**Bag palletizing robot arm, with stand and bag gripper**

**Who needs it, and why**
- Cement, feed and fertiliser packers stack bags by hand beside the filling line.
- They want one robot that takes each bag off the infeed conveyor and stacks it on pallets around it.

**Goals**
- 180 kg at the tool flange, gripper included, at 3,195 mm from the robot's vertical axis.
- Porous, dusty paper or woven bags: up to 50 kg, 350 mm wide, 700 mm long, 130 to 160 mm thick. They stay level.
- Pallets of 1,000 x 1,200 mm with the deck 150 mm above the floor, stacked to 1,800 mm.
- Full circle round the stand, with no dead sector.
- Main axes at 95°/s or more; bag rotation at 200°/s or more.

**Fits into**
- The infeed conveyor passes beneath the robot. It is up to 600 mm wide, with bags up to 950 mm above the floor.
- At the pick-up point, 50 mm rollers stand at 110 mm pitch, open between and beneath.
- Floor space for the stand is 1,300 x 1,500 mm, on anchored concrete.
- Tool interface to ISO 9409-1, 125 mm circle.
- Supply: 400 V three-phase and air at 6 bar. The control cabinet is bought separately.

**Constraints**
- Under 2,100 kg complete; a forklift must be able to lift the arm.
- IP65, 0 to 55 °C.
- Robot safety to ISO 10218-1. Loss of power or air must not drop the arm or the bag.
- If control fails at full speed and load, hard stops must catch the three main axes.

**Volume and making**
- 300 a year.
- We are a mid-sized robot builder with machining, sheet metal, welding, gear cutting, electronics and assembly. Suppliers cover foundry, forging, moulding, extrusion, plating, hydraulics and pneumatics.

# The design

**What the brief asks of the joints**

The worst holding case is the arm stretched level with 180 kg. With assumed masses of 195 kg for the link arm, 165 kg for the forearm and 85 kg for the wrist, the moments are:
- Shoulder: 5.0 (load) + 2.3 (wrist) + 2.7 (forearm) + 1.1 (link arm) = about 11 kN m.
- Elbow: 2.65 (load) + 1.14 (wrist) + 0.5 (forearm) = about 4.3 kN m.
- Swinging at 96°/s, the bag also feels 1.68² × 3.2 = 9.0 m/s² outward.

**1. An articulated arm with five driven axes**

A gantry covering the same circle would need a bridge over 6.4 m long, with posts among the pallets. A rod-guided arm keeps the flange level without a wrist motor, but adds two sets of rods as long as the links, with pivots in the dust. I drive the wrist pitch instead and let the controller hold the flange level. A sixth axis, forearm roll, does nothing for level bags.

Reach is 350 + 1,350 cos 5° + 1,220 + 280 = 3,195 mm.

**2. A portal stand, no higher than the conveyor needs**

A single column beside the conveyor would use up reach. Four 200 mm square legs leave an 800 mm opening, 660 mm between the feet, and 1,058 mm under the beams. The arm's seat is then 1,200 mm up.

Height costs reach at the bottom layer. The link arm stops 5° above level, so the wrist pivot can drop at most 1,220 − 118 = 1,102 mm below the shoulder. The bottom layer takes 951 mm, so a stand over 150 mm higher would lose it.

Four pads are milled level after welding, because welding pulls the top plate. Eight M24 bolts and two pins hold the base.

**3. A gas balancer at the shoulder**

Without help the shoulder needs 11 kN m against a reducer rated 7.0. A coil spring for this force and stroke would need about 70 kg of wire at 700 MPa. I use an oil cylinder with two 0.95 l nitrogen accumulators. At full stretch, 17.5 MPa × 2,099 mm² × 0.185 m = 6.8 kN m, which leaves about 4.3 kN m for the drive. A disc bursts at 320 bar; a fast stroke at 55 °C is estimated to reach 250 bar.

**4. Drives, axis by axis**

Cycloidal reducers are bought with their main bearings. Arm motors give 36 N m at stall and wrist motors 14 N m.

| Axis | Needed | Motor stall × ratio | Rated / peak | Speed |
|---|---|---|---|---|
| A1 swing | 12 kN m brings about 4,600 kg m² to speed in 0.64 s | 7.5 kN m | 4.9 / 12 kN m | 96°/s |
| A2 shoulder | 4.3 kN m held | 8.5 kN m | 7.0 / 17.5 kN m | 96°/s |
| A3 elbow | 4.3 kN m held | 7.6 kN m | 4.9 / 12 kN m | 114°/s |
| A5 pitch | 0.6 kN m held | 1.8 kN m | 1.5 / 3.9 kN m | 173°/s |
| A6 turn | 0.15 kN m brings an assumed 8 kg m² of gripper and bag to speed in 0.23 s; the rotor comes on top | 1.5 kN m | 0.98 / 2.45 kN m | 242°/s |

The fastest motor turns at about 4,240 rpm of its 4,500. Every motor has a brake; at the elbow it holds 50 × 210 = 10.5 kN m. The reducer supplier must confirm the bearings' tilting moments.

**5. Iron near the base, aluminium further out**

Base, column and link arm are ductile iron, for stiffness and for the balancer's pull. Forearm and wrist frame are A356-T6, since iron with the same walls would weigh 2.6 times as much where it loads shoulder and elbow most. All five are sand cast: 300 a year doesn't carry dies of this size, and cores give closed hollow sections. That asks for 2° of draft, 4 mm of stock on milled faces, and main walls of about 10 to 16 mm.

**6. Stops that fold**

Swinging at full speed and load, the arm carries about 6.5 kJ. Rubber that fits the space can't take that. Each stop is a mild steel cup, 40 mm across with a 4 mm wall, under a polyurethane cap. It folds at an estimated 114 kN over 68 mm, or 7.7 kJ, and is then renewed. At 105°/s A1 would use up all of that, so the controller holds A1 and A2 to 96°/s. A3 has smaller cups.

A1 turns ±185°, so a fixed stop would leave a dead sector. A dog on the column pushes a trailing stop ±18° along a groove in the base before it meets a cup.

**7. Fingers under the bag**

Suction leaks through porous bags and draws in dust. Side plates would need 490 / (2 × 0.3) = 820 N each at a friction of 0.3, and would squash the bag. Two jaws of eight 16 mm fingers reach between the rollers instead, at the same 110 mm pitch, with 22 mm free on each side.

Each jaw closes on a 63 mm cylinder's pull: 1,680 N × 0.131 m = 220 N m. Half a bag's weight takes 39 N m and the steady swing up to about 85.

The hold-down plate runs at 1 bar. At 6 bar its two cylinders would push with 2.4 kN and force the jaws open. An inlet check valve and bistable valves keep the jaws shut when air or power fails, for as long as the trapped air lasts.

**8. Cables and hoses**

The trunk enters a gasketed box at the rear of the base, makes a 1,620 mm loop on a polypropylene liner, and rises through the hollow A1 reducer. Resolver cables end at a board on the column. Tool air and signals cross A6 in a rotary union inside the 60 mm wrist bore, so its ±350° twists nothing.

**Making**
- Stand: sawn box section and cut S355 plate, welded, milled on the pads, painted.
- Castings: milled and bored. The motor pilots of A2 and A5 are bored in their reducer's set-up; A3's is cut from the other side, and a crowned spline takes up its offset.
- Gears of A1 and A6: 42CrMo4, hobbed; only the teeth are induction hardened, so the rings stay round.
- Flange, pins, tubes and balancer rod: turned.
- Gripper: mostly 6061-T6 plate, bar and rod, with slotted rails, and steel jaw shafts, hubs and cranks.
- Bought: motors, reducers, bearings, accumulators, air cylinders, valves, rotary union, clamps.

**Assembly and service**
1. Weld and mill the stand; fit pins, liner and base.
2. Fit A1's cups, trailing stop and cover.
3. Lower the column with its reducer; then fit link arm, forearm and wrist, each through its reducer's screw ring.
4. As each joint is closed, slide its gear, or on A3 a coupling, onto the motor's greased spline, clamp it with one end screw, and fit the motor. Fill the gearboxes.
5. Build the gripper onto the flange.
6. Lay and clamp the harness; close the boxes; hang the hold-down plate.
7. Pin the balancer, then charge it.

Motors come off without opening a joint, but the brake goes with them, so the arm must first be held: it can fall, and the balancer can lift it. Two one-tonne round slings and a drain hose must come with the robot, but aren't in the parts list yet; a crane is needed.
- A2: stand the link arm upright with the forearm level, and drain the balancer's oil at its charging coupling until the gauge reads zero. Then the arm can only fall. Once the motor is back, fill the balancer to 125 bar in the same pose.
- A2 and A3: with the forearm level, choke a sling round it 0.7 m from the elbow, where no cable lies outside, and hang it taut from straight above. It carries 4.3 / 0.7 = 6.1 kN; choked, it may carry 7.8.
- A5: hang the gripper by both rails, which takes 0.6 / 0.28 = 2.1 kN.

Fork pockets in the base lift the arm whole.

**Check against the brief**

Not yet in the model: rod locks on the jaws, thicker corners on the crash stops' lugs and a thicker wrist rim. All three hold up its release.
- 180 kg at 3,195 mm: met on holding torque; A3 works at 88 % of its rating, and A2 at 68 % at 0 °C, where the balancer gives about 7 % less.
- Bags: met for size and level. There is about 380 mm between the lower bars of the shut jaws for 350, and 116 to 176 mm under the plate for 130 to 160; A5 keeps the flange level. The 220 N m grip in the fastest start and stop is to be tested.
- Pallets: met by the axis limits. The bottom layer is reached from 1.55 to 2.56 m, so a pallet centred at 2.0 m fits. From there up to 1,800 mm the elbow folds to about 137° of its 155° at most. The opening fingertips dip about 110 mm below the bag, which therefore drops that far. Beside a bag already laid, the fingers must open above it, and the drop grows to as much as 270 mm; whether the bags land square is to be tested.
- Full circle and speeds: met. A1 turns 370°; the main axes reach 96, 96 and 114°/s against 95, and A6 242 against 200.
- Conveyor and floor space: met by the stand, with 660 mm between the feet for 600 and 1,058 mm under the beams for 950. Its feet cover 1,140 x 1,340 mm. The fingers swing in past the ends of a 600 mm conveyor's rollers, so at the pick-up point its side frames must be open between the rollers too. Question to the buyer: are they, or can they be cut open there?
- Tool interface, 400 V and 6 bar: met by M10 threads on the 125 mm circle, 400 V motors and a grip reckoned at 6 bar.
- Forklift: the base has pockets for the forks; the folded arm's centre of gravity is to be worked out, then its balance tested.
- ISO 10218-1: to be assessed together with the cabinet, which holds the stop circuit.
- Mass: 1,715 kg estimated; to be weighed.
- 300 a year: not shown; machining and assembly hours are to be worked out.
- IP65 and 0 to 55 °C: to be tested.
- Power or air loss: met for the arm by its brakes, which hold 11.8, 10.5 and 2.3 kN m on A2, A3 and A5 against 4.3, 4.3 and 0.6, but missed for the bag. Only trapped air holds it, and leakage is to be tested. Each jaw cylinder must get a spring-closed rod lock for at least its 1,680 N pull. The air supply ahead of the check valve holds it open, since the rotary union has no ring left to switch it; it costs some length, for which room has to be found.
- Hard stops: to be tested. Against the slow-crush figure of 7.7 kJ, A1 brings 6.5. A2 forward would bring 7.9 at 107°/s. The stretched arm has at least 2,600 kg m² about the shoulder, so 96°/s takes off ½ × 2,600 × (1.87² − 1.68²) = 0.9 kJ and leaves 7.0. That counts no push from the motors: A1's 12 kN m, at the cup's radius of 0.308 m, would add 12 × 0.068 / 0.308 = 2.6 kJ, so the cabinet's stop circuit must cut the torque at the axis limits even when the control has failed. It must also cut it when A1 or A2 passes 100°/s, where they bring 7.0 and 7.3 kJ. Corners of the lugs may yield, and with the arm drawn in a crash can overload a reducer. Before release the lugs must be thickened there and the shock torque settled with the supplier; inspect both after a crash. What A3 brings, and what its smaller cups take, must be worked out before the test.
- Weak spots: the wrist frame's neck sees an estimated 47 MPa alternating against about 60 allowed, and one point on a seat's rim 72, which misses that limit, so the frame needs a life test. Before that, the rim must be thickened until its stress, worked out anew, is below 60; the added mass loads A3. The A1 cable loop bends tightly and is a wear part; its radius must be checked against the cable's limit, and its life tested.

design.py (build123d, millimetres) builds the pieces and their assembly, and ends with product, the parts list, where each made piece names the folder of its shop programs. Its other words: bodies: what moves as one, the first standing still; joins: how the copies of a body hold; joints: a tree, each at 0 in the pose drawn; stops: copies that meet at the end of a range; loops: pins that close a linkage; couples: gears, screws, belts and cables; followers: pushed along until they touch; order: each copy with the way it comes from, and how far; show: about six seconds of the product at work; stands: false if it is held, hung or bolted down; mounted: what a wall, door or bench holds; pushed: stays until it is moved on; yearly: how many are made in a year; spec: the ratings, loads, sizes and flows of such a product; drives: what moves each axis; tools: tool points with their payload; harnesses: wires and cables with their ends, holds and runs, cut to length; tolerances: datums, sizes and fits that matter, by piece. Part 1 of 6:

FILE: design.py
"""Five-axis bag palletizer, 180 kg at 3195 mm, on a portal pedestal, with a pneumatic finger gripper."""
import collections
import contextlib
import functools
import math
from typing import NamedTuple

from build123d import *


class Ring(NamedTuple):
    """A circle of screws."""
    across: float
    count: int
    thread: int
    length: int


class Reducer(NamedTuple):
    """A two-stage cycloidal unit. z = 0 is the seat of its case, and z runs toward the output."""
    flange: float
    flange_t: float
    grip: float
    body: float
    length: float
    spigot: float
    carrier: float
    pilot: float
    case_ring: Ring
    carrier_ring: Ring
    sun: float
    bore: float
    ratio: float
    torque: float
    kg: float
    notch: tuple = ()  # the angle of a zeroing notch in the rim of its case


class Motor(NamedTuple):
    """An AC servo motor. z = 0 is the face of its flange, and the shaft points to -z."""
    square: float
    diagonal: float
    length: float
    flange_t: float
    spigot: float
    ring: Ring
    shaft: float
    shaft_l: float
    spline: tuple  # minor diameter, and width of a tooth
    stator: float
    rotor: float
    bearing: tuple
    rating: str
    kg: float


class Stage(NamedTuple):
    """The spur stage between an off-centre motor and a hollow reducer; heights are above the reducer's seat."""
    module: float
    pinion: int
    wheel: int
    width: float
    wheel_z: float
    seat: float
    ring: Ring
    bearing: tuple
    motor_z: float


class Clamp(NamedTuple):
    """A DIN 3015-1 clamp of two halves and a cover plate, on a spacer; `length` is that of its two M6 screws."""
    name: str
    group: int
    bore: float
    width: float
    span: float
    high: float
    spacer: float
    length: int

    @property
    def centre(self):
        return self.spacer + self.high / 2


class Crush(NamedTuple):
    """A crash buffer: a steel cup that folds along its axis, under a polyurethane cap. z = 0 is the seat of its foot."""
    d: float
    wall: float
    length: float
    foot: tuple  # across, thick
    cap: tuple  # across, thick
    stud: tuple  # thread, length

    @property
    def top(self):
        return self.foot[1] + self.length

    @property
    def high(self):
        return self.top + self.cap[1]


class Stop(NamedTuple):
    """A nose on the link arm that runs between two crash buffers on the next link. Each buffer is square to it when half folded, after `skew` degrees."""
    crush: Crush
    centre: tuple  # x and z of the joint on that link
    turns: tuple  # of the link arm against that link, at the controller's limits
    radius: float
    y: float
    angle: float  # of the nose on the link arm
    arc: float  # half of the nose's width, in degrees
    skew: float

    @property
    def ends(self):
        """The angle at which each buffer's axis touches the nose's circle, and the way that the nose runs into it."""
        return [(self.angle + turn + way * (OVERRUN + self.arc + self.skew), way) for turn, way in ((max(self.turns), 1), (min(self.turns), -1))]

    @property
    def face(self):
        """From there to the buffer's seat."""
        return self.crush.high - (self.radius - self.crush.cap[0] / 2 + 2) * math.tan(math.radians(self.skew))


# ---------------------------------------------------------------- sizes
# Each link has its own frame: x forward or along the link, y to the robot's left, z up.

# Axes
A2_X, A2_Z, LINK_L, FORE_L, WRIST_X, WRIST_DROP = 350, 675, 1350, 1220, 280, 250
A2_ANGLE, A3_ANGLE = -66, 112
A1_RANGE, A2_RANGE, A3_RANGE, A6_RANGE = (-185, 185), (-140, -5), (0, 155), (-350, 350)
FORE_DIP = (-80, 110)  # slopes of the forearm at which A5 keeps the flange level; the controller also keeps the gripper off the arm

# Shop sizes
STOCK, DRAFT_ANGLE, LEAD_IN, PLAY, SNUG, TIGHT = 4, 2, 0.6, 0.04, 0.02, 0.04
DRAFT = math.tan(math.radians(DRAFT_ANGLE))
PITCH = {3: 0.5, 4: 0.7, 5: 0.8, 6: 1, 8: 1.25, 10: 1.5, 12: 1.75, 16: 2, 24: 3}
CLEAR = {3: 3.4, 4: 4.5, 5: 5.5, 6: 6.6, 8: 9, 10: 11, 12: 13.5, 16: 17.5, 24: 26}  # ISO 273 medium
HEAD = {3: 5.5, 4: 7, 5: 8.5, 6: 10, 8: 13, 10: 16, 12: 18, 16: 24}  # ISO 4762
HEX_KEY = {3: 2.5, 4: 3, 5: 4, 6: 5, 8: 6, 10: 8, 12: 10, 16: 14}
EDGE_BREAK, PLATE_EDGE = 0.3, 0.5  # on the castings' milled faces and on brushed sheet and saw cuts; chamfers on plates and the rails' slots
FIXTURE_D = 6  # holes that hold castings and plates on the table
PLUG_D, FINE, PLUG_L = 18, 1.5, 10  # DIN 906 plug M18 x 1.5
OIL_WAY, OIL_BACK, PLUG_SUNK = 8, 20, 3
CARTRIDGE_D, CARTRIDGE_L, LONG_CARTRIDGE_L, FEELER_GAP, NOTCH = 8, 20, 40, 8, 1.5  # a gauge on each cartridge finds a notch on the next link
DOWEL_D, DOWEL_L, DOWEL_LAND = 8, 20, 1.6  # diamond pins that clock the reducers on their pilots

R1 = Reducer(490, 112, 66, 424, 124, 400, 350, 150, Ring(452, 20, 16, 90), Ring(270, 16, 16, 55), 110, 83, 52, 4900, 105, (90,))
R2 = Reducer(395, 32, 32, 335, 134, 320, 286, 110, Ring(366, 20, 12, 50), Ring(200, 16, 16, 55), 30, 0, 235, 7000, 88, (0,))
R3 = Reducer(325, 28, 28, 272, 118, 256, 232, 100, Ring(298, 16, 12, 55), Ring(180, 12, 16, 50), 27, 0, 210, 4900, 54, (90,))
R5 = Reducer(238, 22, 22, 192, 90, 180, 160, 64, Ring(216, 12, 10, 45), Ring(120, 12, 12, 45), 20, 0, 129, 1570, 21)
R6 = Reducer(250, 58, 52, 210, 63, 204, 176, 100, Ring(230, 12, 8, 70), Ring(138, 12, 8, 25), 84, 68, 35, 980, 19)
BIG = Motor(192, 244, 285, 14, 180, Ring(215, 4, 12, 30), 32, 58, (28, 7), 160, 108, (40, 80, 18), "6 kW 36 N m 25 A 4500 rpm 400 V, brake 24 V 50 N m", 30)  # IEC 60072 FF215, spline ISO 14 6 x 28 x 32
SMALL = Motor(126, 158, 232, 11, 110, Ring(130, 4, 8, 30), 25, 50, (21, 5), 100, 68, (30, 62, 16), "2.8 kW 14 N m 10 A 4500 rpm 400 V, brake 24 V 18 N m", 11)  # IEC 60072 FF130, spline ISO 14 6 x 21 x 25
A3_MOTOR_RING = BIG.ring._replace(length=40)  # two diameters of thread in aluminium
S1 = Stage(2.5, 24, 96, 24, 9, 104, Ring(126, 6, 8, 25), (90, 115, 13), 66)
S6 = Stage(2, 30, 90, 20, 63, 84, Ring(104, 6, 8, 20), (75, 95, 10), 127)
A1_OFFSET, A6_OFFSET = (s.module * (s.pinion + s.wheel) / 2 for s in (S1, S6))
BACKLASH, ECCENTRIC, MOTOR_SPIGOT, PILOT_H, KEY_H, HUB_GAP, SINK = 0.12, 1.5, 4, 6, 3, 6, 9
SPLINE_TEETH, SPLINE_PLAY, SPLINE_TIP_GAP = 6, 0.12, 0.3  # each gear slides onto its motor's greased spline, flanks H11/d10, and is centred on the minor diameter
CORD, GROOVE_W, GROOVE_H, LIP_SQUEEZE, HUB_WALL = 3, 4, 2.4, 0.9, 9
M23, M40, SOCKET_GAP, SOCKET_BACK = (23, 22, 32), (40, 30, 44), 46, 56  # thread, rise and reach of the motors' sockets
TUBE_WALL, A1_COLLAR, A6_COLLAR = 3, (5, 4), (9, 12)  # collars: wide, high
A6_TUBE_TIGHT, A6_TUBE_BAND = 0.05, [0, 0.03]  # ISO 286 u7: the steel tube stays tight in the warm aluminium of the wrist frame
A3_SEAL, A3_BEARING, A3_STEM, A3_SPLINE = (30, 72, 10), (35, 62, 14), 41, (1.5, 20, 24)  # spline: module, teeth, length
HOUSING_D, HOUSING_L, HOUSING_FLANGE, HOUSING_RING, BEARING_IN = 84, 34, (112, 6), Ring(98, 4, 5, 16), 16
SHAFT_CLIP, BORE_CLIP = (33, 1.5, 3.9), (65, 2, 5.5)  # DIN 471 and DIN 472: groove, thickness, width
END_SCREW, END_SCREW_L, PINION_WASHER = 8, {"A1": 20, "A2": 40, "A3": 25, "A5": 30, "A6": 35}, (40, 4)  # one screw clamps each gear on its motor's shaft
SCREW_RING_W, SCREW_RING_T = 22, 5  # steel under the screw heads that would bear on aluminium

# Pedestal
PEDESTAL_X, PEDESTAL_Y, PEDESTAL_H, TOP_T, TOP_HOLE = 1000, 1200, 1200, 30, 440
LEG, BEAM_H, BOX_WALL, BOX_R = 200, 100, 6, 9
FOOT, FOOT_T, ANCHOR_SPAN, ANCHOR_HOLE = 340, 20, 270, 26
GUSSET_W, GUSSET_H, GUSSET_T = 100, 140, 10
SEAT_PAD_OUT, SEAT_PAD_W, SEAT_PAD_T = 520, 130, 12  # milled level after welding
LEG_L = PEDESTAL_H - SEAT_PAD_T - TOP_T - FOOT_T

# Base
BASE_W, BASE_CORNER, BASE_T, BASE_H, BASE_WALL, BASE_DECK, SPOT_FACE = 830, 95, 28, 226, 16, 30, 2
BASE_PLANS = [(20, 358, 172, 182, 408), (212, 270, 138, 132, 342)]  # z, then the front and the side corner
FORK_POCKET = [(194, 112, 12), (362, 112, 12), (337, 184, 12), (194, 184, 12)]
BASE_BOLTS = [(sx * x, sy * y) for x, y in ((370, 275), (275, 370)) for sx in (1, -1) for sy in (1, -1)]
BASE_PINS, BASE_PIN, PIN_SHANK = [(335, -335), (-335, 335)], (20, 25), (12, 18)  # DIN 6321 locating pins
BOX_FRONT, BOX_W, BOX_H, BOX_TOP, BOX_SLOPE, SHEET = -368, 330, 250, 190, 20, 2
TOWER_W, TOWER_H, TOWER_GAP, TOWER_END = 350, 300, 4, 34
LINER_L, LINER_W, LINER_CORNER, LINER_T, LINER_HOLE = 740, 830, 245, 5, 310  # the A1 cable loop glides on it

# Crash buffers of A1 and A2, and the smaller ones of A3. Each lot of bar is crush tested, and a cup is renewed after a crash
CRUSH, A3_CRUSH = Crush(40, 4, 100, (40, 6), (48, 6), (12, 14)), Crush(30, 3.5, 60, (40, 8), (38, 6), (12, 24))  # a wide foot and a long stud in aluminium
CRUSH_PLUG, CRUSH_SWING = 10, 14  # a cap's plug, and the degrees by which A1 folds its buffer
OVERRUN = 2  # the stops of A1 to A3 stand 2 degrees past the controller's limits

# Trailing stop of A1: a dog on the column pushes it round a groove in the base's tower and into a crash buffer
TRAIL_R, TRAIL_SWING, TRAIL_END, TRAIL_PLAY, TRAIL_COVER_W, TRAIL_COVER_T = 308, 18, 42, 0.6, 110, 20
TRAIL_W, TRAIL_H, TRAIL_ARC, TRAIL_TOE, TRAIL_NOSE = 60, 60, 12, 6, (40, 50, 118)  # the groove has room for the cup's folds; the nose: across, along and high
DOG_W, DOG_R, DOG_Z = 62, 330, 326
DOG_FLANKS = [(0, 282, 326, 5, 60), (48, 278, 324, 4, 58), (100, 210, 220, 3, 42)]  # y, reach below and above the nose's top, and depth and height from the column's seat

# Column. Rows: x, bottom, top, right, left, lean of the left side, radius right, radius left
COLUMN_Z, COLUMN_WALL, COLUMN_REST, COLUMN_TOP, GEAR_ROOM = BASE_H + R1.length, 14, 249, 930, 376
COLUMN_FLOOR = COLUMN_Z + S1.motor_z
COLUMN_ROWS = [(-470, 548, 656, -112, 40, 4, 30, 30), (-410, 482, 672, -132, 84, 8, 40, 52), (-320, 414, 680, -138, 138, 12, 45, 75),
               (-220, 372, 686, -140, 184, 20, 45, 95), (-100, 364, 698, -140, 222, 30, 45, 110), (10, 364, 735, -125, 246, 42, 45, 120),
               (120, 368, 808, -80, 256, 58, 40, 125), (230, 384, 858, -50, 248, 76, 32, 115), (340, 432, 862, -40, 218, 76, 26, 95),
               (440, 506, 838, -36, 172, 56, 24, 75), (510, 590, 764, -32, 122, 30, 22, 55)]
A2_SEAT, A2_MOTOR, A2_WALL, A2_RING, A2_NECK = -100, -37, 36, 214, -46
BOWL = [(0, A2_SEAT - STOCK), (A2_RING - 2, A2_SEAT - STOCK, 3), (A2_RING, A2_NECK, 8), (198, A2_NECK, 5), (198, -22, 8), (222, -14, 12), (220, 74, 110), (150, 152, 20), (0, 152)]
MOUTH = (322, 670, 336)  # x, z, across
MOUTH_RIM = (18, 186, (0.3, 1, 0.21))  # width, y of its middle, and the way that its face looks
TAIL_X, TAIL_Z, TAIL_D, TAIL_Y = -446, 600, 100, -257
TAIL_WINDOW = [(-215, 616, 26), (-405, 606, 32), (-215, 468, 26)]
COLUMN_HATCH = [(-282, -118, 58), (-50, -118, 90), (10, -88, 60), (122, -52, 30), (122, 92, 40), (-50, 142, 90), (-282, 118, 58)]
CHORD = [(-420, -118), (-30, -118), (10, -84), (140, -40), (140, -200), (-420, -200)]  # the wall is this thick beside the hatch, where it carries the balancer's pull
CHORD_RIB = [(-440, -140, 612, 646), (-380, -146, 652, 675), (-320, -170, 657, 684), (-150, -170, 657, 690), (-20, -118, 657, 702)]  # x, outer side, bottom and top of the rib along it
CONDUIT_AT = (100, -290, 398)
A2_STOP = Stop(CRUSH, (A2_X, A2_Z), tuple(-limit for limit in A2_RANGE), 250, -78, -122, 9, 8)
NOSE_H, NOSE_TIP, NOSE_ROOT = 52, -56, -112

# Link arm. Rows: x, inner side, outer side, half depth. The inner side passes the column while A2 folds its crash buffer
LINK_PART, LINK_WALL, LINK_EDGE = -165, 14, 46
LINK_ROWS = [(-60, -118, -340, 200), (140, -126, -340, 190), (360, -128, -316, 156), (600, -112, -290, 134), (850, -96, -268, 127), (1100, -88, -250, 141), (1350, -86, -236, 168)]
SHOULDER_R, ELBOW_R, SHOULDER_FLOOR, ELBOW_FLOOR, ELBOW_OUT = 221, 182, 31, 27, -250
EAR_Z, EAR_D, EAR_OUT, BALANCER_Y, EYE_GAP, EYE_FILLET = 190, 124, -360, -300, 54, 12
LINK_HOLE = (910, 10, 52)  # x, z, across
CUP_GAP = 5  # bored, round the reducers' flanges
A3_STOP = Stop(A3_CRUSH, (0, 0), A3_RANGE, 260, -50, 139, 7, 4)
A3_NOSE_H, A3_NOSE_TIP, A3_NOSE_ROOT = 46, -30, -84

# Forearm. Rows: x, right, left, bottom, top, height of the crease
FORE_PART, FORE_WALL, BLADE_WALL, TAIL_WALL, FORE_EDGE = 20, 10, 11, 14, 40
FORE_HUB_WALL = 22  # feeds the motor's seat in the mould
FORE_ROWS = [(0, -70, 126, -164, 164, 8), (200, -70, 154, -156, 192, 24), (450, -72, 144, -130, 178, 20), (700, -76, 124, -114, 150, 10),
             (960, -84, 104, -110, 126, 6), (1220, -88, 92, -114, 114, 6)]
FORE_TAIL = [(-330, -6, 92, 30, 112, 5), (-200, -8, 112, -34, 138, 6), (-40, -10, 122, -130, 156, 7)]
FORE_RIB = [(150, 147, 20, 26), (250, 160, 22, 34), (450, 150, 24, 32), (620, 134, 24, 26), (760, 114, 24, 14)]  # the blade on the left side: x, y and z of its crest, and half its width
A3_SEAT, A3_MOTOR, FORE_HUB_R, TIP_R, TIP_FLOOR, TIP_OUT, TIP_RIM = -78, 132, 174, 122, 22, -96, 78
TIP_FLARE, TIP_BLEND = (40, 140), 30  # the recess for the wrist: how far it opens, and at which y; the wall follows it into the hub

# Wrist frame
A5_SEAT, CHEEK_OUT, A5_MOTOR, CHEEK_R, A5_ZERO = 116, 160, 169, 126, 150
WRIST_R, WRIST_TOP, WRIST_PART = 140, -56, -70
WEB_RUN_OUT = [(100, 130, 6), (100, 114, 6), (138, 102, 24)]  # the web between drum and cheek blends into the cheek
FLANGE_D, FLANGE_T, WRIST_BORE = 160, 22, 60
TOOL_RING, TOOL_PILOT, TOOL_PIN = Ring(125, 12, 10, 60), 80, (10, 55)  # ISO 9409-1-125-6-M10, with five more threads between its six
A6_SEAT = R6.length + FLANGE_T - WRIST_DROP
A6_MOTOR = A6_SEAT + S6.motor_z
ELBOW_COVER, TIP_COVER = Ring(250, 6, 5, 12), Ring(184, 6, 5, 12)
UNION_D, UNION_L, UNION_FLANGE, UNION_RING, UNION_SHAFT, UNION_HEAD = 56, 100, (84, 4), Ring(75, 4, 4, 12), 30, 14  # tool air and signals cross A6 in a rotary union
DRIVER_W, DRIVER_T, DRIVER_R, DRIVER_SCREWS = 24, 4, 22, [(55, 0), (67, 0)]  # the strip that turns its rotor

# Balancer; x runs from the rear pivot to the rod eye
BAL_BORE, BAL_BARREL, BAL_ROD, BAL_ROD_L, BAL_THREAD, BAL_PISTON = 63, 75, 36, 400, (24, 30), 50
REAR_BEARING, FRONT_BEARING = (50, 80, 40), (35, 72, 28)  # NNF 5010 locates the cylinder; the spherical 2207 takes the skew, and floats on its pin
REAR_EYE_D, REAR_EYE_W, REAR_EYE_FLAT, REAR_PIN, REAR_PIN_IN, REAR_COLLAR = 120, 80, 60, REAR_BEARING[0], 80, 59
ROD_EYE_D, ROD_EYE_W, ROD_EYE_L, FRONT_PIN, FRONT_PIN_L = 96, 40, 92, FRONT_BEARING[0], 110
HEAD_X, HEAD_L, HEAD_W, HEAD_H, PORT_X, PORT_D, VESSEL_Z, WELD_SUNK = 362, 58, 112, 270, 386, 8, 104, 6  # the piston is still free when A2 has folded its crash buffer
GLAND_RING, GLAND_T, GLAND_IN, PIN_RING, PIN_HEAD = Ring(94, 4, 10, 50), 30, 28, Ring(62, 3, 6, 20), 8
STUD_L, PORT_SEAL = 12, (18.7, 26, 1.5)  # ISO 9974 ports M18 x 1.5, with bonded seals

# Cable clamps and converter box
TRUNK_CLAMP, ARM_CLAMP = Clamp("Trunk", 5, 35, 71, 52, 58, 16, 90), Clamp("Arm", 4, 28, 59, 40, 42, 16, 70)
FOREARM_CLAMP, BRANCH_CLAMP = Clamp("Forearm", 3, 21.3, 50, 33, 36, 10, 60), Clamp("Branch", 2, 13.5, 42, 26, 33, 12, 60)
A3_CLAMP, TOOL_CLAMP, HOSE_CLAMP = FOREARM_CLAMP._replace(bore=20, spacer=0, length=50), BRANCH_CLAMP, BRANCH_CLAMP._replace(bore=16)
CLAMP_HALVES = {TRUNK_CLAMP: "Trunk", ARM_CLAMP: "Arm", FOREARM_CLAMP: "Forearm", A3_CLAMP: "Branch", TOOL_CLAMP: "Tool", HOSE_CLAMP: "Hose"}
CLAMP_L, CLAMP_COVER, ENTRY_THREAD, ENTRY_BORE, ENTRY_AT, GLAND_BORE, BRACKET_T = 30, 3, 40, 22, (300, 96), 5.4, 4
RDC_L, RDC_W, RDC_H, RDC_WALL, RDC_LEDGE, RDC_LID = 210, 130, 40, 8, 16, 3
BOARD_L, BOARD_W, BOARD_T, BOARD_Y = 188, 64, 1.6, 20
BOARD_HOLES = [(x, y) for x in (-89, 0, 89) for y in (-22, 22)]
BOARD_PORTS = (-70, -44, -18, 18, 44, 70)
INLET_ROW, INLET_PEG = 9 - BOARD_W / 2, 2.4  # Micro-Fit header for the cabinet's cable
INLET_PEGS = [(BOARD_PORTS[5] + side * 2.35, INLET_ROW - 4.3) for side in (1, -1)]

# Gripper, for bags of up to 50 kg; z = 0 is the tool flange
SPACER_D, SPACER_T, PLATE_W, PLATE_T = 150, 25, 240, 15
RAIL, RAIL_L, RAIL_X, SLOT, SLOT_LIP, SLOT_W, SLOT_H = 60, 880, 190, 10, 6, 20, 6.5  # profile 60 x 60, slot 10
RAIL_TOP = -SPACER_T - PLATE_T
RAIL_LOW = RAIL_TOP - RAIL
JAW_Y, JAW_Z, JAW_OPEN, JAW_SWING = 258, -152, 36, 45
JAW_SHAFT, JAW_BEARING, BLOCK_T, BLOCK_R, BLOCK_SPAN, JAW_KEY = 30, (25, 52, 15), 25, 38, 108, (8, 7, 45)  # bearing 6205, key DIN 6885
LEVER_X, LEVER_T, LEVER_R, CAP_D, CAP_T, CAP_RING = 238, 20, 48, 66, 8, Ring(53, 6, 6, 35)
JAW_HUB, JAW_HUB_FLANGE, CRANK_HUB = 40, (68, 8), (50, 50)
FINGERS, FINGER_PITCH, FINGER_D, FINGER_TOP, FINGER_KNEE, FINGER_IN, TINE, FINGER_R, FINGER_EDGE = 8, 110, 16, 66, 275, 20, 190, 32, 3
FINGER_BEND = 90 + JAW_OPEN - JAW_SWING  # the tines lie level when shut
BAR_L, BAR_W, BAR_H, BAR_AT = 810, 35, 20, (88, 182)
DOG_L, DOG_POINT, FINGER_HOLE = 16, (5.5, 4.3), 5.6  # ISO 4028 M8: the upper bar's screws reach into the fingers
CRANK_L, CRANK_T, CRANK_LEAN, CLEVIS_PIN = 132, 16, 32, 16
TRUNNION_Y, TRUNNION_Z, TRUNNION_D, TRUNNION_W, LUG_T = 410, -36, 20, 90, 20  # the pins of ISO 15552 MT4, on the cylinder's head
CYLINDER_W, CYLINDER_L, CYLINDER_NOSE, CYLINDER_BORE, CYLINDER_ROD, JAW_STROKE = 75, 221, 13, 63, 20, 100  # ISO 15552, 63 mm bore
PRESS_W, PRESS_L, PRESS_BORE, PRESS_ROD, PRESS_STROKE, PRESS_OUT, PRESS_SPAN = 66, 105, 50, 16, 60, 8, 46.5  # ISO 21287, 50 mm bore
PAD_L, PAD_W, PAD_T = 620, 160, 3
TERMINAL_L, TERMINAL_H, TERMINAL_T, VALVE_Y, TOOL_CLAMP_Y = 270, 79, 30, 88, 98
G18, G38 = (9.73, 0.907, 14), (16.66, 1.337, 19)  # ISO 228 G1/8 and G3/8: thread, pitch, and the flats of a fitting


# ---------------------------------------------------------------- features

class Holes(NamedTuple):
    """Like holes in the face `at`, whose z points out of the metal."""
    at: Plane
    spots: list
    d: float
    depth: float
    kind: str = "drill"  # or "tap", "ream"
    blind: bool = False
    sink: tuple = ()  # counterbore: across, deep
    fine: float = 0

    @property
    def pitch(self):
        return self.fine or PITCH[self.d]

    @property
    def core(self):
        return round(self.d - self.pitch, 1) if self.kind == "tap" else self.d - 0.2 * (self.kind == "ream")

    @property
    def drilled(self):
        return self.depth + (2 * self.pitch if self.kind == "tap" else 1.5 * (self.kind == "ream" and not self.blind))


class Seat(NamedTuple):
    """A round face or bore with its floor in `at`, cut `high` deep. A fit has a lead-in; `behind`: it runs through, and is bored from the other side."""
    at: Plane
    d: float
    high: float
    inner: float = 0
    fit: bool = False
    spots: tuple = ((0, 0),)
    behind: bool = False


class Pad(NamedTuple):
    """A milled face or pocket with its floor in `at`, cut `high` deep. With `band`, metal lies only that far in from its edge."""
    at: Plane
    corners: list
    high: float
    band: float = 0


class Notch(NamedTuple):
    """A V of 90 degrees in the face `at`, along its x."""
    at: Plane
    length: float


class Leg(NamedTuple):
    """A flat of a folded sheet. It rises by `angle` from the edge a to b of its parent, which lies to the right of that edge."""
    corners: list
    holes: list = ()  # (x, y, d), or the corners of a window
    parent: int = 0
    a: tuple = ()
    b: tuple = ()
    angle: float = 0


def polar(r, angle, x=0, y=0):
    return x + r * math.cos(math.radians(angle)), y + r * math.sin(math.radians(angle))


def circle(across, count, *_, start=None):
    return [polar(across / 2, (180 / count if start is None else start) + 360 * k / count) for k in range(count)]


def centred(w, h, r=0, x=0, y=0):
    return oblong(x - w / 2, x + w / 2, y - h / 2, y + h / 2, r)


def grid(dx, dy, x=0, y=0):
    return sorted({(x + sx * dx / 2, y + sy * dy / 2) for sx in (1, -1) for sy in (1, -1)})


def oblong(x0, x1, y0, y1, r=0):
    return [(x0, y0, r), (x1, y0, r), (x1, y1, r), (x0, y1, r)]


def on_x(x, y=0, z=0, way=1):
    return Plane((x, y, z), (0, 1, 0), (way, 0, 0))


def on_y(y, x=0, z=0, way=1):
    return Plane((x, y, z), (1, 0, 0), (0, way, 0))


def on_z(z, x=0, y=0, way=1):
    return Plane((x, y, z), (1, 0, 0), (0, 0, way))


def on_rim(at, r, angle, z=0):
    """Looks outward from the z of `at`; its x runs along that axis."""
    return Plane(at.location * Rot(0, 0, angle) * Pos(r, 0, z) * Rot(0, 90, 0))


def outline(corners, at=Plane.XY):
    """A sketch through corners (x, y), rounded where a radius follows."""
    points, turns = [Vector(*c[:2]) for c in corners], []
    for k, (corner, p) in enumerate(zip(corners, points)):
        r = corner[2] if len(corner) > 2 else 0
        a, b = (points[k - 1] - p).normalized(), (points[(k + 1) % len(points)] - p).normalized()
        half = math.radians(a.get_angle(b)) / 2
        turns.append((p + a * r / math.tan(half), p + (a + b).normalized() * (r / math.sin(half) - r), p + b * r / math.tan(half)) if r else (p,))
    edges = []
    for turn, after in zip(turns, turns[1:] + turns[:1]):
        edges += [Edge.make_three_point_arc(*turn)] if len(turn) > 1 else []
        edges += [Edge.make_line(turn[-1], after[0])] if (turn[-1] - after[0]).length > 1e-6 else []
    return Face(Wire(edges)).moved(at.location)


def grown(corners, by):
    """The corners of an outline that lies `by` further out."""
    points = [Vector(*c[:2]) for c in corners]
    hand = math.copysign(1, sum(a.cross(b).Z for a, b in zip(points, points[1:] + points[:1])))
    out = []
    for k, (corner, p) in enumerate(zip(corners, points)):
        a, b = (p - points[k - 1]).normalized(), (points[(k + 1) % len(points)] - p).normalized()
        q = p + Vector(a.Y + b.Y, -a.X - b.X) * (hand * by / (1 + a.dot(b)))
        r = corner[2] if len(corner) > 2 else 0
        out.append((q.X, q.Y, r and r + by * math.copysign(1, hand * a.cross(b).Z)))
    return out


def slab(corners, z0, z1, at=Plane.XY, mode=Mode.ADD):
    extrude(outline(corners, at.offset(z0)), z1 - z0, dir=at.z_dir, mode=mode)


def drafted(corners, z0, z1, at=Plane.XY, mode=Mode.ADD):
    """An extrusion that narrows from z0 to z1, for the mould."""
    loft([outline(corners, at.offset(z0)), outline(grown(corners, -DRAFT * abs(z1 - z0)), at.offset(z1))], ruled=True, mode=mode)


def parted(corners, z0, z1, at=Plane.XY, mode=Mode.ADD):
    """An extrusion that narrows both ways from the parting plane `at`."""
    loft([outline(grown(corners, -DRAFT * abs(z)), at.offset(z)) for z in (z0, 0, z1)], ruled=True, mode=mode)


def turned(profile, at=Plane.XY, mode=Mode.ADD, arc=360):
    """Revolves corners (radius, z) about the z of `at`."""
    revolve(outline(profile, Plane(at.origin, at.x_dir, -at.y_dir)), Axis(at.origin, at.z_dir), arc, mode=mode)


def rod(d, z0, z1, at=Plane.XY, mode=Mode.ADD, bore=0):
    turned(oblong(bore / 2, d / 2, z0, z1), at, mode)


def boss(d, z0, z1, at=Plane.XY, mode=Mode.ADD, edge=4):
    """A drafted round boss, d across at its rounded end z1."""
    turned([(0, z0), (d / 2 + DRAFT * abs(z1 - z0), z0), (d / 2, z1, edge), (0, z1)], at, mode)


def machine(*features):
    """Cuts pads, notches, seats and holes."""
    cuts = []
    for f in features:
        if isinstance(f, Pad):
            cuts.append(Solid.extrude(outline(f.corners, f.at), f.at.z_dir * f.high))
            continue
        if isinstance(f, Notch):
            end = Plane(f.at.from_local_coords((-f.length / 2, 0)), f.at.y_dir, f.at.x_dir)
            cuts.append(Solid.extrude(outline([(0, -NOTCH), (2 * NOTCH, NOTCH), (-2 * NOTCH, NOTCH)], end), f.at.x_dir * f.length))
            continue
        r = f.d / 2
        if isinstance(f, Seat):
            mouth = [(r, f.high - LEAD_IN), (r + LEAD_IN, f.high)] if f.fit else [(r, f.high)]
            profile = [(f.inner / 2, 0), (r, 0), *mouth, (f.inner / 2, f.high)]
        else:
            mouth = [(r + LEAD_IN, 0), (r, -LEAD_IN)] if f.kind == "ream" else [(r, 0)]
            mouth = [(f.sink[0] / 2, 0), (f.sink[0] / 2, -f.sink[1]), (r, -f.sink[1])] if f.sink else mouth
            pilot = [(f.core / 2, -f.depth), (f.core / 2, -f.drilled)] if f.kind == "tap" else []
            floor = [*pilot, (0, -f.drilled - 0.18 * f.core)] if f.blind else [(0, -f.depth)]
            profile = [(0, 0), *mouth, (r, -f.depth), *floor]
        cuts += [Solid.revolve(outline(profile, Plane.XZ), 360, Axis.Z).moved(f.at.location * Pos(x, y)) for x, y in f.spots]
    add(cuts, mode=Mode.SUBTRACT)


def ring(bore, d, z0, z1, at=Plane.XY, edge=LEAD_IN):
    """A ring or, without a bore, a pin, with its outer edges broken."""
    r = d / 2
    turned([(bore / 2, z0), (r - edge, z0), (r, z0 + edge), (r, z1 - edge), (r - edge, z1), (bore / 2, z1)], at)


def grooved(r, *grooves):
    """The corners of grooves (bottom diameter, z0, z1) in a round of radius r."""
    return [corner for d, z0, z1 in grooves for corner in ((r, z0), (d / 2, z0), (d / 2, z1), (r, z1))]


def hexagon(flats, z0, z1, at=Plane.XY, mode=Mode.ADD):
    slab(circle(flats / math.cos(math.pi / 6), 6, start=0), z0, z1, at, mode)


def keyway(shaft, key, z0, z1):
    slab(oblong(0, shaft / 2 + KEY_H + 0.3, -key / 2, key / 2), z0, z1, mode=Mode.SUBTRACT)  # DIN 6885


def spline_teeth(motor, play=0):
    """Corners of the grooves in a splined hub or, with `play`, of the shaft's teeth. They start inside the minor diameter."""
    root, tip, half = motor.spline[0] / 2 - 2, motor.shaft / 2 + SPLINE_TIP_GAP, (motor.spline[1] - play) / 2
    return [polar(v, a + 90, *polar(u, a)) for a in range(0, 360, 360 // SPLINE_TEETH) for u, v in ((root, -half), (tip, -half), (tip, half), (root, half))]


def splined_bore(motor, z0, z1):
    """The shaft comes in at z1."""
    machine(Seat(on_z(z0), motor.spline[0], z1 - z0, fit=True))
    slab(spline_teeth(motor), z0, z1, mode=Mode.SUBTRACT)  # ISO 14


def leg_planes(legs, t):
    """Where the underside of each flat lies; the inner radius of every bend is 1.5 t."""
    planes = [Plane.XY]
    for leg in legs[1:]:
        edge = Pos(*leg.a) * Rot(0, 0, math.degrees(math.atan2(leg.b[1] - leg.a[1], leg.b[0] - leg.a[0])))
        planes.append(Plane(planes[leg.parent].location * edge * Pos(0, 0, 2.5 * t) * Rot(leg.angle, 0, 0) * Pos(0, 0, -2.5 * t)))
    return planes


def folded(legs, t):
    for leg, at in zip(legs, leg_planes(legs, t)):
        if leg.angle:
            strip = outline(oblong(0, math.dist(leg.a, leg.b), 0, t), Plane(at.origin, at.x_dir, -at.y_dir))
            revolve(strip, Axis(at.origin + at.z_dir * 2.5 * t, -at.x_dir), leg.angle)
        slab(leg.corners, 0, t, at)
        for hole in leg.holes:
            if isinstance(hole, list):
                slab(hole, 0, t, at, Mode.SUBTRACT)
            else:
                machine(Holes(at.offset(t), [hole[:2]], hole[2], t))


def break_rim(sheet, t):
    """The edge break that the brush leaves round both sides of a cut sheet."""
    cut = [face for face in sheet.faces() if any(math.isclose(edge.length, t, abs_tol=0.001) for edge in face.edges())]
    rim = {edge for face in sheet.faces() if face not in cut for edge in face.outer_wire().edges()}
    chamfer([edge for face in cut for edge in face.edges() if edge in rim], EDGE_BREAK)


def gear_teeth(module, teeth, z0, z1, mode=Mode.ADD):
    """Involute teeth of 20 degrees, one of them on +x."""
    pitch, alpha = module * teeth / 2, math.radians(20)
    base, root, tip = pitch * math.cos(alpha), pitch - 1.25 * module, pitch + module

    def half(r):
        roll = math.acos(min(base / r, 1))
        return math.degrees((math.pi * module / 2 - BACKLASH) / (2 * pitch) + math.tan(alpha) - alpha - math.tan(roll) + roll)

    edges = []
    for k in range(teeth):
        a, b = 360 * k / teeth, 360 * (k + 1) / teeth
        rise, fall = ([polar(r, a + side * half(r)) for r in (root, pitch, tip)] for side in (-1, 1))
        edges += [Edge.make_three_point_arc(*rise), Edge.make_three_point_arc(rise[2], polar(tip, a), fall[2]), Edge.make_three_point_arc(*fall[::-1]),
                  Edge.make_line(fall[0], polar(root, b - half(root)))]
    extrude(Face(Wire(edges)).moved(Pos(0, 0, z0)), z1 - z0, dir=(0, 0, 1), mode=mode)


def tapped(at, screws, grip, blind=True):
    """Threads for a ring of screws that clamp `grip`."""
    return Holes(at, circle(*screws), screws.thread, screws.length - grip + 2 * PITCH[screws.thread], "tap", blind)


def cleared(at, screws, depth, sink=0):
    return Holes(at, circle(*screws), CLEAR[screws.thread], depth, sink=(HEAD[screws.thread] + 2, sink) if sink else ())


def motor_seat(motor, at, high=STOCK + 1, wall=0, cored=0):
    """Through a `wall`, the pilot is bored in one set-up with the reducer's."""
    deep = wall or MOTOR_SPIGOT + 1
    return [Pad(at, centred(motor.square + 8, motor.square + 8, 30), high), Seat(at.offset(-deep), motor.spigot, deep, cored, True, behind=bool(wall)),
            tapped(at, motor.ring, motor.flange_t)]


def crush_thread(crush, at, wall=0):
    """For a crash buffer that stands on `at`; through a `wall` it is tapped from behind."""
    d, length = crush.stud
    return Holes(Plane(at.offset(-wall).origin, at.x_dir, -at.z_dir), [(0, 0)], d, wall + 1, "tap") if wall else Holes(at, [(0, 0)], d, length + 4, "tap", True)


def dowel_hole(at, screws, kind="ream"):
    """Between two screws of a ring. The pin is pressed into the casting, and slides into the reducer."""
    return Holes(at, [(screws.across / 2, 0)], *((DOWEL_D, DOWEL_L / 2, kind, True) if kind == "ream" else (DOWEL_D + PLAY, DOWEL_L / 2 + 1)))


def case_seat(unit, at, across, high=STOCK + 1, cored=0):
    return [Seat(at, across, high, cored), Seat(at.offset(-PILOT_H - 1), unit.spigot, PILOT_H + 1, cored, True), tapped(at, unit.case_ring, unit.grip), dowel_hole(at, unit.case_ring)]


def carrier_seat(unit, at, floor, across=0):
    return [Seat(at, across or unit.carrier + 12, STOCK + 1), Seat(at.offset(-floor - STOCK - 1), unit.pilot, floor + STOCK + 1, fit=True), cleared(at, unit.carrier_ring, floor + STOCK + 1),
            dowel_hole(at, unit.carrier_ring)]


def head_seat(unit, at):
    return Seat(at, unit.carrier_ring.across + HEAD[unit.carrier_ring.thread] + 8, STOCK + 2)


def clamp_seat(clamp, at, high=STOCK + 1):
    """The cable runs along the x of `at`."""
    return [Pad(at, centred(CLAMP_L + 24, clamp.width + 44, 12), high), Holes(at, grid(0, clamp.span), 6, 14, "tap", True)]


def filler_seat(at, wall):
    """Oil goes in here, above a spur stage."""
    return [Seat(at, PLUG_D + 12, STOCK + 1), Holes(at, [(0, 0)], PLUG_D, wall + 1, "tap", fine=FINE)]


def oil_mouths(seat, rims):
    """Drain and filler behind the seat of a level reducer, each by its radius and angle."""
    return [on_rim(seat, r, angle, -OIL_BACK) for r, angle in rims]


def oil_ways(unit, seat, rims):
    """They open at the very edge of the oil room."""
    edge = unit.carrier / 2 - 2
    return [Holes(seat.offset(-PILOT_H - 1), [polar(edge, angle) for _, angle in rims], OIL_WAY + 2, OIL_BACK - 2, blind=True),
            *[hole for at, (r, _) in zip(oil_mouths(seat, rims), rims)
              for hole in (Holes(at, [(0, 0)], PLUG_D, PLUG_L + 2 * PLUG_SUNK, "tap", True, fine=FINE), Holes(at, [(0, 0)], OIL_WAY, r - edge, blind=True))]]


def earth_threads(at, spots):
    return Holes(at, spots, 5, 11, "tap", True)


def fixture_holes(at, spots, depth):
    return Holes(at, spots, FIXTURE_D, depth)


def cartridge_thread(at, wall=CARTRIDGE_L + STOCK):
    return Holes(at, [(0, 0)], CARTRIDGE_D, wall, "tap")


def cartridge_radius(unit):
    """Of the seat of a cartridge that reads the reducer's rim."""
    return unit.flange / 2 + FEELER_GAP + CARTRIDGE_L


# ---------------------------------------------------------------- castings

def base_plan(row, wall=0):
    z, fx, fy, sx, sy = row
    half = [(sx, -sy), (fx, -fy), (fx, fy), (sx, sy)]
    return grown([(x, y, 60) for x, y in half + [(-x, -y) for x, y in half]], -wall)


BASE_PLATE = [(*polar(y, a + 90, *polar(BASE_W / 2, a)), 50) for a in (0, 90, 180, 270) for y in (BASE_CORNER - BASE_W / 2, BASE_W / 2 - BASE_CORNER)]
BASE_RECESSES = [oblong(222, 400, y0, y1, 10) for y0, y1 in ((-116, -7), (7, 116))]
BASE_TOWER = oblong(BOX_FRONT + 3, -R1.flange / 2 - 12, -TOWER_W / 2, TOWER_W / 2, 28)
TRAIL_SKEW = math.radians(TRAIL_END - TRAIL_SWING - TRAIL_ARC)
TRAIL_RUN = CRUSH.high - (TRAIL_R - CRUSH.cap[0] / 2 + 2) * math.tan(TRAIL_SKEW) + TRAIL_TOE / math.cos(TRAIL_SKEW)  # the straight at each end of the groove
TOWER_IN = R1.flange / 2 + TOWER_GAP  # its front follows the reducer
TOWER_HALF = [(BOX_FRONT + 3, TOWER_W / 2, 60), *[(*polar(TRAIL_RUN + TOWER_END, 90 - TRAIL_END, *polar(r, 180 - TRAIL_END)), 20) for r in (-BOX_FRONT - 2, TOWER_IN)],
              (*polar(TOWER_IN / math.cos(math.radians(TRAIL_END / 2)), 180 - TRAIL_END / 2), TOWER_IN - 10)]
TOWER_PLAN = TOWER_HALF + [(x, -y, r) for x, y, r in TOWER_HALF[::-1]]
BASE_CABLE_WAY = oblong(-70, 70, 34, 150, 24)
A1_CARTRIDGE = on_rim(Plane.XY, cartridge_radius(R1), -90, 258)  # A1 is zeroed at 0 degrees


@functools.cache
def base_skin():
    with BuildPart() as skin:
        loft([outline(base_plan(row), on_z(row[0])) for row in BASE_PLANS], ruled=True)
        fillet(skin.edges().group_by(Axis.Z)[-1], 12)
        drafted(BASE_PLATE, -STOCK, BASE_T)
        loft([outline(TOWER_PLAN, on_z(BASE_T - 2)), outline(grown(TOWER_PLAN, -5), on_z(TOWER_H + STOCK))], ruled=True)
        drafted(centred(48, 27, 8, 0, A1_CARTRIDGE.origin.Y + 7.5), 200, A1_CARTRIDGE.origin.Z + 16)  # post for the zeroing cartridge
        boss(R1.body - 24, 200, BASE_H + STOCK)
        drafted(trail_band(TRAIL_W - 2 * STOCK, TRAIL_END, TRAIL_RUN - STOCK, 10), STOCK + 1, STOCK - TRAIL_H, TOWER_TOP, Mode.SUBTRACT)
        for recess in BASE_RECESSES:
            drafted(recess, 220, 108, mode=Mode.SUBTRACT)
    return skin.part


@functools.cache
def base_rooms():
    with BuildPart() as room:
        loft([outline(base_plan(row, BASE_WALL + 2), on_z(row[0])) for row in BASE_PLANS], ruled=True)
        slab(base_plan(BASE_PLANS[0], BASE_WALL + 2), -STOCK - 1, BASE_PLANS[0][0])
        slab(centred(BASE_W, BASE_W), BASE_H - BASE_DECK - STOCK, 300, mode=Mode.SUBTRACT)
        slab(oblong(208, 400, -130, 130, 20), 92, 300, mode=Mode.SUBTRACT)
        for side in (1, -1):
            slab(oblong(side * 180, side * 450, 98, 300, 20), -400, 400, Plane.YZ, Mode.SUBTRACT)
        drafted(grown(BASE_TOWER, 2 - BASE_WALL), 60, TOWER_H - TRAIL_H - BASE_WALL - 6)
        slab(oblong(BOX_FRONT + 40, -230, -120, 120, 10), 100, BASE_H - BASE_DECK - STOCK)
        slab(BASE_CABLE_WAY, BOX_FRONT, -240, Plane.YZ)
    with BuildPart() as pockets:
        for side in (1, -1):
            slab([(side * y, z, r) for y, z, r in FORK_POCKET], -346, 310, Plane.YZ)
    return [room.part, *pockets.solids()]


def trail_band(across, angle, run, corner):
    """A band round A1, `angle` each way from the origin, that runs straight on at both ends."""
    inner, outer = TRAIL_R - across / 2, TRAIL_R + across / 2
    crest = {r: (TRAIL_R - r / math.cos(math.radians(angle)), 0, r) for r in (inner, outer)}
    end = {(r, way): (*polar(way * run, 270 + way * angle, *polar(r, 180 + way * angle, TRAIL_R)), corner) for r in crest for way in (1, -1)}
    return [crest[outer], end[outer, 1], end[inner, 1], crest[inner], end[inner, -1], end[outer, -1]]


BOX_FIX = BOX_FRONT - 32
BOX_SCREWS, BOX_EARTHS, EARTH_STUD = grid(0, 230, BOX_FIX), [(BOX_FIX, y) for y in (-88, -60, 75)], (BOX_FRONT - 20, 210)
BASE_CLAMP = on_z(BASE_T + SHEET, BOX_FIX)
TOWER_TOP = on_z(TOWER_H, -TRAIL_R)
TRAIL_WAY = Pad(TOWER_TOP.offset(-TRAIL_H - TRAIL_PLAY), trail_band(TRAIL_W + TRAIL_PLAY, TRAIL_END, TRAIL_RUN, 8.1), TRAIL_H + TRAIL_PLAY)
TRAIL_SCREWS = [polar(TRAIL_R + out, 180 + side * angle, TRAIL_R) for out in (-42, 42) for side in (1, -1) for angle in (4, 10, 16, 22, 44)]
A1_CRUSH_SEATS = [Plane(Rot(0, 0, side * TRAIL_END) * on_y(-side * TRAIL_RUN, -TRAIL_R, TOWER_H - TRAIL_WAY.high / 2, side).location) for side in (1, -1)]
BASE_HOLES = Holes(on_z(BASE_T), BASE_BOLTS, CLEAR[24], BASE_T)
BASE_SOLE = Pad(on_z(0, way=-1), grown(BASE_PLATE, 6), STOCK + 1, 180)
BASE_BELOW = [head_seat(R1, on_z(BASE_H - BASE_DECK, way=-1)), Holes(on_z(0, way=-1), [(x, -y) for x, y in BASE_PINS], BASE_PIN[0], BASE_T, "ream")]
BASE_ABOVE = [*carrier_seat(R1, on_z(BASE_H), BASE_DECK, R1.body - 14), Seat(on_z(BASE_T - SPOT_FACE), 50, SPOT_FACE + 1, spots=BASE_BOLTS),
              Seat(on_z(BASE_T - SPOT_FACE), 30, SPOT_FACE + 1, spots=[EARTH_STUD]), BASE_HOLES,
              Holes(on_z(BASE_T), [*BOX_SCREWS, EARTH_STUD], 8, 19, "tap", True), clamp_seat(TRUNK_CLAMP, BASE_CLAMP.offset(-SHEET))[1], earth_threads(on_z(BASE_T), BOX_EARTHS),
              Pad(on_z(TOWER_H), TOWER_PLAN, STOCK + 1), TRAIL_WAY, Holes(TOWER_TOP, TRAIL_SCREWS, 12, 24, "tap", True), *[crush_thread(CRUSH, at, TOWER_END - 3) for at in A1_CRUSH_SEATS],
              Pad(on_z(A1_CARTRIDGE.origin.Z - 16), centred(76, 24, 11, 0, A1_CARTRIDGE.origin.Y - 12), 33), cartridge_thread(A1_CARTRIDGE, CARTRIDGE_L)]
BASE_FIXTURE = [fixture_holes(on_z(BASE_H), grid(260, 260), BASE_DECK + STOCK), fixture_holes(on_z(BASE_T), grid(610, 610), BASE_T)]


def make_base():
    with BuildPart() as base:
        add(base_skin())
        add(base_rooms(), mode=Mode.SUBTRACT)
        machine(BASE_SOLE, *BASE_BELOW, *BASE_ABOVE, *BASE_FIXTURE)
    return base.part

def column_section(row, wall=0):
    x, z0, z1, right, left, lean, r_right, r_left = row
    corners = [(0, z0), (left, z0 + 0.16 * left, r_left), (left - lean, z1 - 0.1 * left, 0.6 * r_left + 8), (0, z1), (right, z1 + 0.05 * right, r_right), (right, z0 - 0.05 * right, r_right)]
    return outline(grown(corners, -wall), on_x(x))


def beside_stop(stop, end, *corners):
    """Corners given outward from the axis of the buffer at this end, and along it."""
    angle, way = end
    return [(*polar(way * v, angle + 90, *polar(stop.radius + u, angle, *stop.centre)), r) for u, v, r in corners]


def lug_faces(stop):
    return [Pad(on_y(stop.y + 22, way=-1), beside_stop(stop, end, *oblong(-36, 36, stop.face - 36, stop.face, 16)), 44, STOCK) for end in stop.ends]


def crush_seats(stop):
    x, z = stop.centre
    return [Plane(Pos(x, stop.y, z) * Rot(0, -angle, 0) * on_z(way * stop.face, stop.radius, way=-way).location) for angle, way in stop.ends]


def crush_threads(stop):
    return [crush_thread(stop.crush, at) for at in crush_seats(stop)]


SHOULDER, TAIL = on_y(0, A2_X, A2_Z), on_y(0, TAIL_X, TAIL_Z)
RDC_AT, RDC_SCREWS = on_y(-148, -268, 586, -1), grid(120, 70)
CABLE_WINDOW = oblong(-46, 46, 498, 618, 44)
COLUMN_CLAMP = on_y(CONDUIT_AT[1] + ARM_CLAMP.centre, CONDUIT_AT[0], CONDUIT_AT[2], -1)
A2_CASE, A2_OIL = on_y(A2_SEAT, A2_X, A2_Z, -1), [(A2_RING, -90), (A2_RING, 126)]
A2_LUGS = [beside_stop(A2_STOP, end, (-100, 0, 0), (-39, 0, 0), (-33, A2_STOP.face - STOCK, 10), (26, A2_STOP.face - STOCK, 6), (18, A2_STOP.face + 64, 30), (-170, A2_STOP.face + 110, 0))
           for end in A2_STOP.ends]
STOP_POCKET, STOP_POCKET_Y = beside_stop(A2_STOP, A2_STOP.ends[1], *oblong(-90, 33, -100, A2_STOP.face - STOCK + 1, 16)), A2_STOP.y + 31  # room for the cup's folds
POCKET_WALL = beside_stop(A2_STOP, A2_STOP.ends[1], (-104, -114, 30), (47, -114, 30), (47, A2_STOP.face - 9, 30), (-4, A2_STOP.face + 44, 30), (-104, A2_STOP.face + 44, 30))  # it backs the rear seat


@functools.cache
def column_skin():
    r = R1.flange / 2
    with BuildPart() as features:
        turned([(0, COLUMN_Z - 10), (r, COLUMN_Z - 10), (r, COLUMN_Z + 26, 20), (r - 20, COLUMN_Z + 70, 40), (r - 100, COLUMN_Z + 96, 60), (0, COLUMN_Z + 104)])  # foot
        parted([(200, COLUMN_Z - 6), (DOG_R - 42, COLUMN_Z - 6, 8), (DOG_R - 42, DOG_Z, 4), (DOG_R, DOG_Z, 4), (DOG_R, DOG_Z + 48, 16), (DOG_R - 44, DOG_Z + 90), (200, DOG_Z + 90)],
               -DOG_W / 2, DOG_W / 2, Plane.XZ)  # dog for the trailing stop
        loft([outline([(190, COLUMN_Z - low), (inner, COLUMN_Z - low, 3), (inner, COLUMN_Z + 16 - low, 3), (outer, COLUMN_Z + 16 - low, 3), (outer, COLUMN_Z + top - 20, 10),
                       (outer - 24, COLUMN_Z + top, 10), (190, COLUMN_Z + top)], on_y(side * y, way=-1))
              for side, rows in ((-1, DOG_FLANKS[:0:-1]), (1, DOG_FLANKS)) for y, inner, outer, low, top in rows], ruled=True)  # its flanks pass over the stop's nose
        turned(BOWL, SHOULDER)
        loft([outline([(0, low - 3), (out, low, 8), (out, high, 10), (0, high + 4), (40, low + 4)], on_x(x)) for x, out, low, high in CHORD_RIB], ruled=True)
        turned([(0, TAIL_Y - STOCK), (TAIL_D / 2, TAIL_Y - STOCK, 4), (TAIL_D / 2 + 7, 0), (TAIL_D / 2 + 4, 62, 36), (0, 62)], TAIL)
        drafted(A2_LUGS[0], -A2_NECK + 2, -A2_SEAT - 1, Plane.XZ)
        drafted(A2_LUGS[1], 10, -A2_SEAT - 1, Plane.XZ)
        slab(oblong(A2_X - 70, A2_X + 30, A2_Z + 184, COLUMN_TOP, 8), 12, -A2_SEAT - 2, Plane.XZ)
        split(bisect_by=on_z(COLUMN_TOP, way=-1))  # its top and the front lug's are a flat to lie on
        rod(22, -80, 32, on_x(A2_X, A2_NECK + 10, A2_Z + 228), Mode.SUBTRACT)  # lifting eye
        for u, v in RDC_SCREWS:
            boss(26, -18, 3, Plane(RDC_AT.location * Pos(u, v)), edge=2)
        drafted(centred(CLAMP_L + 20, ARM_CLAMP.width + 30, 12), -130, 3, COLUMN_CLAMP)
        boss(R2.spigot - 24, A2_SEAT - 10, A2_MOTOR - A2_WALL, SHOULDER, Mode.SUBTRACT)
    with BuildPart() as rim:
        boss(MOUTH[2] + 2 * MOUTH_RIM[0] - 6, 90, 280, on_y(0, *MOUTH[:2]))
        split(bisect_by=Plane((MOUTH[0], MOUTH_RIM[1], MOUTH[1]), z_dir=MOUTH_RIM[2]), keep=Keep.BOTTOM)
    with BuildPart() as skin:
        loft([column_section(row) for row in COLUMN_ROWS])
        drafted(STOP_POCKET, 140, -STOP_POCKET_Y, Plane.XZ, Mode.SUBTRACT)
        add(rim.part)
        split(bisect_by=on_y(COLUMN_REST, way=-1))  # it lies on this flat to be milled
        add(features.part)
    return skin.part


@functools.cache
def column_rooms():
    with BuildPart() as room:
        loft([column_section(row, COLUMN_WALL) for row in COLUMN_ROWS[1:]])
        split(bisect_by=on_x(A2_X - 16, way=-1))
        split(bisect_by=on_y(COLUMN_REST - COLUMN_WALL, way=-1))
        slab(centred(1200, 800), 300, COLUMN_FLOOR + STOCK, mode=Mode.SUBTRACT)
        rod(TAIL_D - 12, -300, 100, TAIL, Mode.SUBTRACT)
        loft([outline(grown(POCKET_WALL, by), on_y(y, way=-1)) for y, by in ((-140, 3), (STOP_POCKET_Y - 6, 0), (STOP_POCKET_Y + COLUMN_WALL, -18))],
             ruled=True, mode=Mode.SUBTRACT)  # bevelled for the mill that faces the floor
        loft([outline(CHORD, on_z(z, 0, y)) for y, z in ((-44, 570), (2, 640), (2, 860))], ruled=True, mode=Mode.SUBTRACT)
        rod(BIG.spigot - 12, A2_SEAT, A2_MOTOR + 10, SHOULDER)
        turned([(0, TAIL_Y - 44), (20, TAIL_Y - 44), (21, TAIL_Y - STOCK), (21, TAIL_Y + REAR_PIN_IN + 8), (30, TAIL_Y + REAR_PIN_IN + 30), (30, 34, 20), (0, 34)], TAIL)
        rod(40, 0, 70, on_x(TAIL_X, -20, TAIL_Z))
        turned([(0, A2_MOTOR + STOCK), (170, A2_MOTOR + STOCK, 12), (176, -8), (203, 6, 14), (200, 66, 80), (138, 134), (0, 134)], SHOULDER)
        slab(COLUMN_HATCH, 600, 860)
        boss(MOUTH[2] - 4, 40, 320, on_y(0, *MOUTH[:2]))
        drafted(TAIL_WINDOW, -30, -250, Plane.XZ)
        drafted(CABLE_WINDOW, 60, 200, Plane.XZ)
    with BuildPart() as gear_room:
        boss(R1.flange + 16, COLUMN_Z - STOCK, COLUMN_Z - 60)
        boss(GEAR_ROOM, COLUMN_Z - 10, COLUMN_FLOOR - 30, edge=6)
    return [room.part, gear_room.part]


def wheel_bearing_seat(stage, at):
    """`at` is the reducer's seat."""
    bore, d, width = stage.bearing
    z = stage.wheel_z + stage.width + 3
    return [Seat(at.offset(-z - width), d + SNUG, width, fit=True), Seat(at.offset(-z - width - 1), d - 8, 1)]  # ISO 286 G7: the outer ring slides in


A1_SEAT, A1_MOTOR, A1_FILLER = on_z(COLUMN_Z, way=-1), on_z(COLUMN_FLOOR, -A1_OFFSET), on_z(COLUMN_FLOOR, 0, 92)
BRACKET_SCREWS = grid(0, 32, 78, 16)
KEEPER_IN, KEEPER_UP = 48, 48  # the screw that locks the balancer's rear pin
KEEPER = on_z(TAIL_Z + KEEPER_UP, TAIL_X, TAIL_Y + KEEPER_IN)
COLUMN_BELOW = [*case_seat(R1, A1_SEAT, R1.flange + 6, cored=GEAR_ROOM - 18), *wheel_bearing_seat(S1, A1_SEAT)]
COLUMN_ABOVE = [Pad(on_z(COLUMN_FLOOR), [(-90, -58, 32), (58, -58, 32), (98, -6, 32), (98, 70, 32), (-90, 70, 32)], STOCK + 1), *motor_seat(BIG, A1_MOTOR),
                Seat(A1_MOTOR.offset(-31), 68, 26), Seat(on_z(COLUMN_FLOOR - 17), R1.bore - 2, 17, fit=True, behind=True),
                Holes(on_z(COLUMN_FLOOR), BRACKET_SCREWS, 8, 16, "tap", True), *filler_seat(A1_FILLER, 30), Seat(KEEPER, 30, STOCK + 1), Holes(KEEPER, [(0, 0)], CLEAR[10], KEEPER_UP - REAR_PIN / 2 + 2)]
COLUMN_RIGHT = [*case_seat(R2, A2_CASE, 2 * A2_RING + 2, cored=R2.spigot - 42), *lug_faces(A2_STOP), *crush_threads(A2_STOP), *oil_ways(R2, A2_CASE, A2_OIL)[1:],
                Seat(on_y(TAIL_Y, TAIL_X, TAIL_Z, -1), TAIL_D + 10, STOCK + 1), Seat(on_y(TAIL_Y + REAR_PIN_IN, TAIL_X, TAIL_Z, -1), REAR_PIN, REAR_PIN_IN, REAR_PIN - 10, True),
                Seat(RDC_AT, 34, STOCK, spots=RDC_SCREWS), Holes(RDC_AT, RDC_SCREWS, 6, 14, "tap", True), *clamp_seat(ARM_CLAMP, COLUMN_CLAMP, 10)]
COLUMN_LEFT = motor_seat(BIG, on_y(A2_MOTOR, A2_X, A2_Z), wall=A2_WALL + 2, cored=BIG.spigot - 18)
BOWL_HOLES = grid(0, 20, A2_X + 26, 30)  # where the bowl lies square to the drill, above and below
COLUMN_FIXTURE = [fixture_holes(on_z(920), [*[(-262, y) for y in range(-75, 76, 30)], *BOWL_HOLES], 600),
                  fixture_holes(on_y(-280, way=-1), [*grid(30, 40, -255, 580), (-240, 520), (-300, 600), (100, 690), (100, 620)], 560)]


def make_column():
    with BuildPart() as column:
        add(column_skin())
        add(column_rooms(), mode=Mode.SUBTRACT)
        machine(*COLUMN_BELOW, *COLUMN_ABOVE, *COLUMN_RIGHT, *COLUMN_LEFT, *COLUMN_FIXTURE)
    return column.part


def link_section(row, wall=0):
    x, inner, outer, h = row
    corners = [(LINK_PART, -h), (inner, 5 - h, LINK_EDGE - 18), (inner, h - 5, LINK_EDGE - 18), (LINK_PART, h), (outer, h + 0.13 * (outer - LINK_PART), LINK_EDGE),
               (outer, -h - 0.13 * (outer - LINK_PART), LINK_EDGE)]
    return outline(grown(corners, -wall), on_x(x))


A2_FACE, A3_FACE, A5_FACE = A2_SEAT - R2.length, A3_SEAT - R3.length, A5_SEAT - R5.length
ELBOW, EAR = on_y(0, LINK_L), on_y(EAR_OUT, 0, EAR_Z, -1)
SHOULDER_BACK, ELBOW_BACK = on_y(A2_FACE - SHOULDER_FLOOR, way=-1), on_y(A3_FACE - ELBOW_FLOOR, LINK_L, way=-1)
EYE_SLOT = [(-100, 126, 14), (26, 131, 50), (100, 187, 40), (250, 232, 14), (250, 290, 14), (-100, 290, 14)]
HORN_ROWS = [(-20, 116, 243, EAR_OUT), (60, 84, 243, EAR_OUT), (150, 70, 218, EAR_OUT + 2), (340, 84, 138, -306)]  # x, bottom, top and outer side of the horn that backs the fork
NOSE, A3_NOSE = Plane(Rot(0, -A2_STOP.angle, 0)), Plane(Pos(LINK_L, 0) * Rot(0, -A3_STOP.angle, 0))
LINK_WINDOW = oblong(850, 1050, -36, 36, 32)
